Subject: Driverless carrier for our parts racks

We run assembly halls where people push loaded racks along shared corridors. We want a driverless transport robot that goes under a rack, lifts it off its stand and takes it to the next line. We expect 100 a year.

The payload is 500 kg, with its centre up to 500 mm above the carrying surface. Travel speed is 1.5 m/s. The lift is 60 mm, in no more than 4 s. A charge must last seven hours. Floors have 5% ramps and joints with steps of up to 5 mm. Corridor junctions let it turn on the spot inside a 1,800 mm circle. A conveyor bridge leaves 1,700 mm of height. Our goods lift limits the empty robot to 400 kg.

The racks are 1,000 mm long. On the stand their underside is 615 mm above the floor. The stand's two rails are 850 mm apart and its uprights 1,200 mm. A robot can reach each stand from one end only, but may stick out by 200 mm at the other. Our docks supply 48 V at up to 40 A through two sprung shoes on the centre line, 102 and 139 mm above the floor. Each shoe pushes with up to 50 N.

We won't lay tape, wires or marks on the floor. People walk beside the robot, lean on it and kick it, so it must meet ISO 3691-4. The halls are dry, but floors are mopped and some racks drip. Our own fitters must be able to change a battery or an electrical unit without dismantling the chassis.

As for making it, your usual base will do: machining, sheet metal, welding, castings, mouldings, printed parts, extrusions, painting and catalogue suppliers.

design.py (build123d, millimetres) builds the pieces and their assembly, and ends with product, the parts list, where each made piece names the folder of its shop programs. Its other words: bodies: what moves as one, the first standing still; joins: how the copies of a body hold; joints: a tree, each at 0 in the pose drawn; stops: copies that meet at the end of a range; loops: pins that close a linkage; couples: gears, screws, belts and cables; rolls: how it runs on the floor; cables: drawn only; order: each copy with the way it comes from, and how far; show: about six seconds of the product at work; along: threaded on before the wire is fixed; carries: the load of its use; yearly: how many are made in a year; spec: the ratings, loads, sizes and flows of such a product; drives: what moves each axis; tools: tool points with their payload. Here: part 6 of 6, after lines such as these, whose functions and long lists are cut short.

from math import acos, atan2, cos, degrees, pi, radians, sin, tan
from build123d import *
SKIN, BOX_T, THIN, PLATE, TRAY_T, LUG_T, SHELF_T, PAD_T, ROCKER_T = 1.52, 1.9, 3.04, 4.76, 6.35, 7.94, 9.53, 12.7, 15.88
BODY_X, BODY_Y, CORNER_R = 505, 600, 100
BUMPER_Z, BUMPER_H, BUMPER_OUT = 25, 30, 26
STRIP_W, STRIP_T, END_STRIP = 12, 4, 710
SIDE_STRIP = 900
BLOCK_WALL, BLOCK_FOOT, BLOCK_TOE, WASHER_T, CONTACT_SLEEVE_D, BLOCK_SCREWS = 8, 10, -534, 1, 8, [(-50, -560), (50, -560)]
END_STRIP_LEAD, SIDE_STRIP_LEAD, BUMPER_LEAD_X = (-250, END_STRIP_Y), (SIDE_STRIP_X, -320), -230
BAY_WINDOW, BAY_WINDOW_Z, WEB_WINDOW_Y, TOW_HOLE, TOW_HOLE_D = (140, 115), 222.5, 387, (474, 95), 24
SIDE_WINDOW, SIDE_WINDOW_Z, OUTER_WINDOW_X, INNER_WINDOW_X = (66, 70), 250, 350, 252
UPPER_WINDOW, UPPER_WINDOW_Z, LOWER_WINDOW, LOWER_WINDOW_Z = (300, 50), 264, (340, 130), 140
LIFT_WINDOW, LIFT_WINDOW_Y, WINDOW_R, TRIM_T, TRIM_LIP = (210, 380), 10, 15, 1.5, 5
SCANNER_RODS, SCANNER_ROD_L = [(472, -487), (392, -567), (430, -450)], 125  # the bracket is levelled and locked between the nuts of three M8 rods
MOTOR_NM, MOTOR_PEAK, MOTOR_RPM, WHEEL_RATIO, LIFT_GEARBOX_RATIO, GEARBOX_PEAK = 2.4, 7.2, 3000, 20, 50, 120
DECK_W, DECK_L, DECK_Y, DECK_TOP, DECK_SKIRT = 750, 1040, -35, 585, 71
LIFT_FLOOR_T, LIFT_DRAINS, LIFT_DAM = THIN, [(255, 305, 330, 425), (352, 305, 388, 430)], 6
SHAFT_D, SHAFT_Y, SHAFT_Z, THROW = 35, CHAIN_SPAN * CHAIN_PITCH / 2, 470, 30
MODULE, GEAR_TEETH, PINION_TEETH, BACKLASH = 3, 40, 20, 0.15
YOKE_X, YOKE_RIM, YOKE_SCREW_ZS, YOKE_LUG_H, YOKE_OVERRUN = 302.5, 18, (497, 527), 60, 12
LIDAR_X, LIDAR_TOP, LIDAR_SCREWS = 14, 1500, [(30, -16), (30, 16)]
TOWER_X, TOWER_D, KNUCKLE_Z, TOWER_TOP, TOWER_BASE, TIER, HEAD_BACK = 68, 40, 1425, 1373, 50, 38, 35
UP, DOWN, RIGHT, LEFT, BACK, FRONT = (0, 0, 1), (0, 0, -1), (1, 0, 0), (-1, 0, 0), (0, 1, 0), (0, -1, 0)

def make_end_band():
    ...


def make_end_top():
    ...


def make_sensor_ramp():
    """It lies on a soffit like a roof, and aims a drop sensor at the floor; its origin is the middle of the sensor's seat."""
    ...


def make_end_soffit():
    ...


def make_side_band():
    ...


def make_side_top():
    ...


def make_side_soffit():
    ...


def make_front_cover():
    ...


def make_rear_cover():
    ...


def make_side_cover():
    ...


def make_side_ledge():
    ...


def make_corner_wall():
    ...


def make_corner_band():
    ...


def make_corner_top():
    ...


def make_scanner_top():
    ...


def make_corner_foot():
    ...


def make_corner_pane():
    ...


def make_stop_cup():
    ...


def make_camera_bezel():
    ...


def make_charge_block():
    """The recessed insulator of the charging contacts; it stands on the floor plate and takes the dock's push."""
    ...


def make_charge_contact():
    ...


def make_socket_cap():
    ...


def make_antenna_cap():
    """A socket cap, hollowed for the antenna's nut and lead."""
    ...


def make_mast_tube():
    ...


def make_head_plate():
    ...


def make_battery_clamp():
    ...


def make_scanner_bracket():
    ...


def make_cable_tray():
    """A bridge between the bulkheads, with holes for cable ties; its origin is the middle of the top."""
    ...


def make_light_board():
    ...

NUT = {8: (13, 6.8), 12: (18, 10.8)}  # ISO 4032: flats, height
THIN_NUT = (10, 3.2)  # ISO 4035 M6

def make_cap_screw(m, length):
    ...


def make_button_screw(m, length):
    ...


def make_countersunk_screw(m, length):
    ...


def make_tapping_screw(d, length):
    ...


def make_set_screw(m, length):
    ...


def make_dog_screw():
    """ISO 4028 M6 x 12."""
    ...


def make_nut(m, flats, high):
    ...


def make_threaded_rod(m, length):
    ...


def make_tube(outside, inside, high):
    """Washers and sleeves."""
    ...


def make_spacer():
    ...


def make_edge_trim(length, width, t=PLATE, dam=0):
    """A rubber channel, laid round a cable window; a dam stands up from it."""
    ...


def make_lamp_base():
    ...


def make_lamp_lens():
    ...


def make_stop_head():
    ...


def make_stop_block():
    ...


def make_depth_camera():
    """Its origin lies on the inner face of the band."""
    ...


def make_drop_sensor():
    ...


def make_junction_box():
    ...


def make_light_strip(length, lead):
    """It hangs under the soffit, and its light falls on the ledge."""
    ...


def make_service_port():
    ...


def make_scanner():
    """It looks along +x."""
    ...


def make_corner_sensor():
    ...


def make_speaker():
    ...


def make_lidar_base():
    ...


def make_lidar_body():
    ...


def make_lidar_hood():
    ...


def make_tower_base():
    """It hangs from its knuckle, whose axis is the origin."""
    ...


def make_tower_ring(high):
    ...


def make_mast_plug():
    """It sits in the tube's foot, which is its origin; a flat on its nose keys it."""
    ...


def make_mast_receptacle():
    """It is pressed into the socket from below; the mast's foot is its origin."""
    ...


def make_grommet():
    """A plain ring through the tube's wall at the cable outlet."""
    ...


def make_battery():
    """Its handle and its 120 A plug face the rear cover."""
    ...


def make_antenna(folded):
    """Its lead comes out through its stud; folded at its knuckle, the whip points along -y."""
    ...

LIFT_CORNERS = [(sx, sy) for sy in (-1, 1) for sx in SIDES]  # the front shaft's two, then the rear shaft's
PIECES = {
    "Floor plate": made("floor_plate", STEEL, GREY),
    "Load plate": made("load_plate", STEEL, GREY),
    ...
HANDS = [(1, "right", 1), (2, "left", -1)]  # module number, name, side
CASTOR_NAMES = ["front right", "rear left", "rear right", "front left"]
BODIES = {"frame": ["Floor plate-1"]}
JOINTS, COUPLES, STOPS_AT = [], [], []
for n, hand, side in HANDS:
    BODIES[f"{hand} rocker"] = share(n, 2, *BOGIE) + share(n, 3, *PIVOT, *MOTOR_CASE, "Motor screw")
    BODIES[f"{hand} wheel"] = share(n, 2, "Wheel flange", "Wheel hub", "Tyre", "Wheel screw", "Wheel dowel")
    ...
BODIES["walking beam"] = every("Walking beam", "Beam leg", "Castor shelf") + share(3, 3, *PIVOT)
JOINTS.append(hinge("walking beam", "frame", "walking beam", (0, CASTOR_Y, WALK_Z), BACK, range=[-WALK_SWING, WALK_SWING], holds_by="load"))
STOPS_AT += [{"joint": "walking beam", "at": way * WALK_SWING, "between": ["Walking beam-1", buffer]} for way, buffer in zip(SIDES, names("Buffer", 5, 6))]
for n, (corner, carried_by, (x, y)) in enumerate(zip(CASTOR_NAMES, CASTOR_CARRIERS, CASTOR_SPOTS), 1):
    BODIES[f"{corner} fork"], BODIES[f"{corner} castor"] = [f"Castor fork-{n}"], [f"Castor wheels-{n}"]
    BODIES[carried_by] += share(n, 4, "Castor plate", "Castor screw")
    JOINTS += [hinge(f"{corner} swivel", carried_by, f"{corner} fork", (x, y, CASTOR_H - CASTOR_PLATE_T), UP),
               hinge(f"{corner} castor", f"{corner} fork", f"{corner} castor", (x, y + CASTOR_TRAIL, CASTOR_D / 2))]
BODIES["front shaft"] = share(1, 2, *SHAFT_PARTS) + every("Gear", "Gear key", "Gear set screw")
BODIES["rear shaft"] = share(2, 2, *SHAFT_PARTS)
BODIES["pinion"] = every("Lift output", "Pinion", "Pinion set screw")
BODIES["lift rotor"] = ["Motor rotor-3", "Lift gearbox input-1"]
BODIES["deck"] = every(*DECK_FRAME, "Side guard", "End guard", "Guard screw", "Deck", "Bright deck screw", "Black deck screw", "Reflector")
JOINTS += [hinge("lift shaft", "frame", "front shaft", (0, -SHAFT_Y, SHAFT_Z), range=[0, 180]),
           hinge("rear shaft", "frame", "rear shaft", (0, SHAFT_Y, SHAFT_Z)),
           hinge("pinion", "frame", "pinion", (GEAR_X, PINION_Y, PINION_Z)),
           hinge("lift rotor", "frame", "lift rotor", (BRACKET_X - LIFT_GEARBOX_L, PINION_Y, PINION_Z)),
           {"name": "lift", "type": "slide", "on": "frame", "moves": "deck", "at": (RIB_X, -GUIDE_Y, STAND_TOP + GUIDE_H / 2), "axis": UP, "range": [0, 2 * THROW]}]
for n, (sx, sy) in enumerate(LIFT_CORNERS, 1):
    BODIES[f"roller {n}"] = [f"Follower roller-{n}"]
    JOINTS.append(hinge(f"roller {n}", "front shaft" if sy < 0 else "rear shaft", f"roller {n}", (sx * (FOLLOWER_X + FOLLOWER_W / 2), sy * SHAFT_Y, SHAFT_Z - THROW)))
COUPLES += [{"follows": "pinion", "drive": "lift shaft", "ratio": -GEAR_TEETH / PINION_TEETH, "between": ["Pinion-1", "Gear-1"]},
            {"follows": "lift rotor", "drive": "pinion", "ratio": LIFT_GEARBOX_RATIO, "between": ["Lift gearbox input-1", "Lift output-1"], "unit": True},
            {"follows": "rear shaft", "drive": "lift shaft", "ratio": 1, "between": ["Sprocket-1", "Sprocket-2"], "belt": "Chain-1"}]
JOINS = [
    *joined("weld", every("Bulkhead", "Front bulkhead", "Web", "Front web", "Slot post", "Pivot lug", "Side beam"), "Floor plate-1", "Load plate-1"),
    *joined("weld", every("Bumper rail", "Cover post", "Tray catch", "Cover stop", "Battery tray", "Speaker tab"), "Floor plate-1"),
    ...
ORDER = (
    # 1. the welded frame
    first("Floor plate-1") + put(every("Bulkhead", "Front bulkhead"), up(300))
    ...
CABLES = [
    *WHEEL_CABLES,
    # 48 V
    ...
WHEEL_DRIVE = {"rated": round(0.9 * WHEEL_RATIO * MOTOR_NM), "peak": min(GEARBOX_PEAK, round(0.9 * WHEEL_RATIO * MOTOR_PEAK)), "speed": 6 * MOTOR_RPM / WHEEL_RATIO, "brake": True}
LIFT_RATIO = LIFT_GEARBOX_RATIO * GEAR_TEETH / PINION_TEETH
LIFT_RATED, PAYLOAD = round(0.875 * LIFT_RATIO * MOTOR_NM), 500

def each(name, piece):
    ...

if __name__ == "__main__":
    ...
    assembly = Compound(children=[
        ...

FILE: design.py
        *each("Board spacer", make_spacer()),  # Board spacer
        *each("Light board", make_light_board()),  # Light board
        *each("Board screw", make_cap_screw(3, 6)),  # Board screw
        *each("Cable tray", make_cable_tray()),  # Cable tray
        *each("Cable tray screw", make_button_screw(4, 6)),  # Cable tray screw
        *each("Bay trim", make_edge_trim(*BAY_WINDOW)),  # Bay trim
        *each("Side trim", make_edge_trim(*SIDE_WINDOW)),  # Side trim
        *each("Upper trim", make_edge_trim(*UPPER_WINDOW)),  # Upper trim
        *each("Lower trim", make_edge_trim(*LOWER_WINDOW)),  # Lower trim
        *each("Lift trim", make_edge_trim(*LIFT_WINDOW, LIFT_FLOOR_T, LIFT_DAM)),  # Lift trim
        *each("Battery", make_battery()),  # Battery
        *each("Battery clamp", make_battery_clamp()),  # Battery clamp
        *each("Clamp screw", make_cap_screw(6, 12)),  # Clamp screw
        *each("Scanner bracket", make_scanner_bracket()),  # Scanner bracket
        *each("Scanner", make_scanner()),  # Scanner
        *each("Scanner screw", make_cap_screw(4, 12)),  # Scanner screw
        *each("Scanner rod", make_threaded_rod(8, SCANNER_ROD_L)),  # Scanner rod
        *each("Scanner nut", make_nut(8, *NUT[8])),  # Scanner nut
        *each("Corner sensor", make_corner_sensor()),  # Corner sensor
        *each("Corner sensor screw", make_countersunk_screw(4, 12)),  # Corner sensor screw
        *each("Speaker", make_speaker()),  # Speaker
        *each("Speaker screw", make_button_screw(4, 10)),  # Speaker screw
        *each("Charge block", make_charge_block()),  # Charge block
        *each("Charge contact", make_charge_contact()),  # Charge contact
        *each("Contact sleeve", make_tube(CONTACT_SLEEVE_D, 5.3, BLOCK_WALL)),  # Contact sleeve
        *each("Contact washer", make_tube(10, 5.3, WASHER_T)),  # Contact washer
        *each("Contact screw", make_cap_screw(5, 16)),  # Contact screw
        *each("Wide washer", make_tube(12, 4.3, WASHER_T)),  # Wide washer
        *each("Charge block screw", make_cap_screw(4, 16)),  # Charge block screw
        *each("Front cover", make_front_cover()),  # Front cover
        *each("Rear cover", make_rear_cover()),  # Rear cover
        *each("Side cover", make_side_cover()),  # Side cover
        *each("Side ledge", make_side_ledge()),  # Side ledge
        *each("Ledge screw", make_button_screw(5, 10)),  # Ledge screw
        *each("Corner wall", make_corner_wall()),  # Corner wall
        *each("Corner band", make_corner_band()),  # Corner band
        *each("Scanner top", make_scanner_top()),  # Scanner top
        *each("Corner top", make_corner_top()),  # Corner top
        *each("Corner foot", make_corner_foot()),  # Corner foot
        *each("Corner screw", make_button_screw(5, 12)),  # Corner screw
        *each("End band", make_end_band()),  # End band
        *each("End top", make_end_top()),  # End top
        *each("End soffit", make_end_soffit()),  # End soffit
        *each("Side band", make_side_band()),  # Side band
        *each("Side top", make_side_top()),  # Side top
        *each("Side soffit", make_side_soffit()),  # Side soffit
        *each("Top screw", make_button_screw(4, 6)),  # Top screw
        *each("Stop cup", make_stop_cup()),  # Stop cup
        *each("Stop button", make_stop_head()),  # Stop button
        *each("Stop contacts", make_stop_block()),  # Stop contacts
        *each("Corner pane", make_corner_pane()),  # Corner pane
        *each("Camera bezel", make_camera_bezel()),  # Camera bezel
        *each("Depth camera", make_depth_camera()),  # Depth camera
        *each("Camera screw", make_tapping_screw(2.9, 9.5)),  # Camera screw
        *each("Lamp base", make_lamp_base()),  # Lamp base
        *each("Lamp lens", make_lamp_lens()),  # Lamp lens
        *each("Lamp screw", make_tapping_screw(2.9, 13)),  # Lamp screw
        *each("Sensor ramp", make_sensor_ramp()),  # Sensor ramp
        *each("Drop sensor", make_drop_sensor()),  # Drop sensor
        *each("Drop sensor screw", make_button_screw(3, 8)),  # Drop sensor screw
        *each("Junction box", make_junction_box()),  # Junction box
        *each("Junction screw", make_button_screw(3, 8)),  # Junction screw
        *each("End light strip", make_light_strip(END_STRIP, END_STRIP_LEAD[0])),  # End light strip
        *each("Side light strip", make_light_strip(SIDE_STRIP, SIDE_STRIP_LEAD[1])),  # Side light strip
        *each("Service port", make_service_port()),  # Service port
        *each("Port screw", make_tapping_screw(2.9, 9.5)),  # Port screw
        *each("Mast tube", make_mast_tube()),  # Mast tube
        *each("Dark socket cap", make_socket_cap()),  # Dark socket cap
        *each("Socket cap", make_socket_cap()),  # Socket cap
        *each("Antenna cap", make_antenna_cap()),  # Antenna cap
        *each("Socket set screw", make_set_screw(6, 10)),  # Socket set screw
        *each("Mast lock screw", make_dog_screw()),  # Mast lock screw
        *each("Mast plug", make_mast_plug()),  # Mast plug
        *each("Mast receptacle", make_mast_receptacle()),  # Mast receptacle
        *each("Head plate", make_head_plate()),  # Head plate
        *each("Mast grommet", make_grommet()),  # Mast grommet
        *each("Lidar base", make_lidar_base()),  # Lidar base
        *each("Lidar body", make_lidar_body()),  # Lidar body
        *each("Lidar hood", make_lidar_hood()),  # Lidar hood
        *each("Lidar screw", make_cap_screw(3, 10)),  # Lidar screw
        *each("Tower base", make_tower_base()),  # Tower base
        *each("Amber tier", make_tower_ring(TIER)),  # Amber tier
        *each("Green tier", make_tower_ring(TIER)),  # Green tier
        *each("Red tier", make_tower_ring(TIER)),  # Red tier
        *each("Tower cap", make_tower_ring(7)),  # Tower cap
        *each("Tower screw", make_cap_screw(6, 12)),  # Tower screw
        *each("Mast antenna", make_antenna(folded=True)),  # Mast antenna
        *each("Body antenna", make_antenna(folded=False)),  # Body antenna
        *each("Antenna nut", make_nut(6, *THIN_NUT)),  # Antenna nut
    ])

product = {
    "name": "Autonomous mobile transport robot with lifting deck",
    "yearly": 100,
    "pieces": PIECES,
    "bodies": BODIES,
    "joins": JOINS,
    "joints": JOINTS,
    "stops": STOPS_AT,
    "couples": COUPLES,
    "loops": [{"type": "slot", "between": ["deck", f"roller {n}"], "at": (sx * (YOKE_X + PAD_T / 2), sy * SHAFT_Y, SHAFT_Z - THROW), "axis": RIGHT, "along": BACK}
              for n, (sx, sy) in enumerate(LIFT_CORNERS, 1)],
    "cables": CABLES,
    "rolls": {"along": FRONT, "wheels": [[f"{hand} wheel", f"Tyre-{n}"] for n, hand, side in HANDS]
              + [[f"{corner} castor", f"Castor wheels-{n}"] for n, corner in enumerate(CASTOR_NAMES, 1)]},
    "drives": [*[{"joint": f"{hand} wheel", "by": [f"Motor stator-{n}", f"Motor rotor-{n}"], **WHEEL_DRIVE} for n, hand, side in HANDS],
               {"joint": "lift shaft", "by": ["Motor stator-3", "Motor rotor-3"], "rated": LIFT_RATED, "peak": GEARBOX_PEAK * GEAR_TEETH // PINION_TEETH, "speed": 6 * MOTOR_RPM / LIFT_RATIO, "brake": True}],
    "tools": [{"on": "Deck-1", "at": (0, 0, DECK_TOP), "payload_kg": PAYLOAD}],
    # The load goes down through yokes, rollers, shafts and pedestals; the lift floor lies flat on the load plate, over its webs.
    "carries": [{"on": ["Deck-1"], "newtons": round(9.81 * PAYLOAD)}],
    "order": ORDER,
    "show": [{"move": {"roll": 600}, "seconds": 1.6}, {"light": True, "seconds": 0.4}, {"move": {"lift shaft": 180}, "seconds": 1.4},
             {"move": {"roll": 0}, "seconds": 1.6}, {"move": {"lift shaft": 0}, "seconds": 1.2}],
    "spec": {"size": [2 * (BODY_X + BUMPER_OUT), 2 * (BODY_Y + BUMPER_OUT), LIDAR_TOP], "grams": 300000, "volts": 48, "run_hours": 7,
             "work": [{"drive": "lift shaft", "by": "motor", "out": "lift", "travel": 2 * THROW, "newtons": round(9.81 * PAYLOAD), "rated": 1000 * LIFT_RATED}]},
}
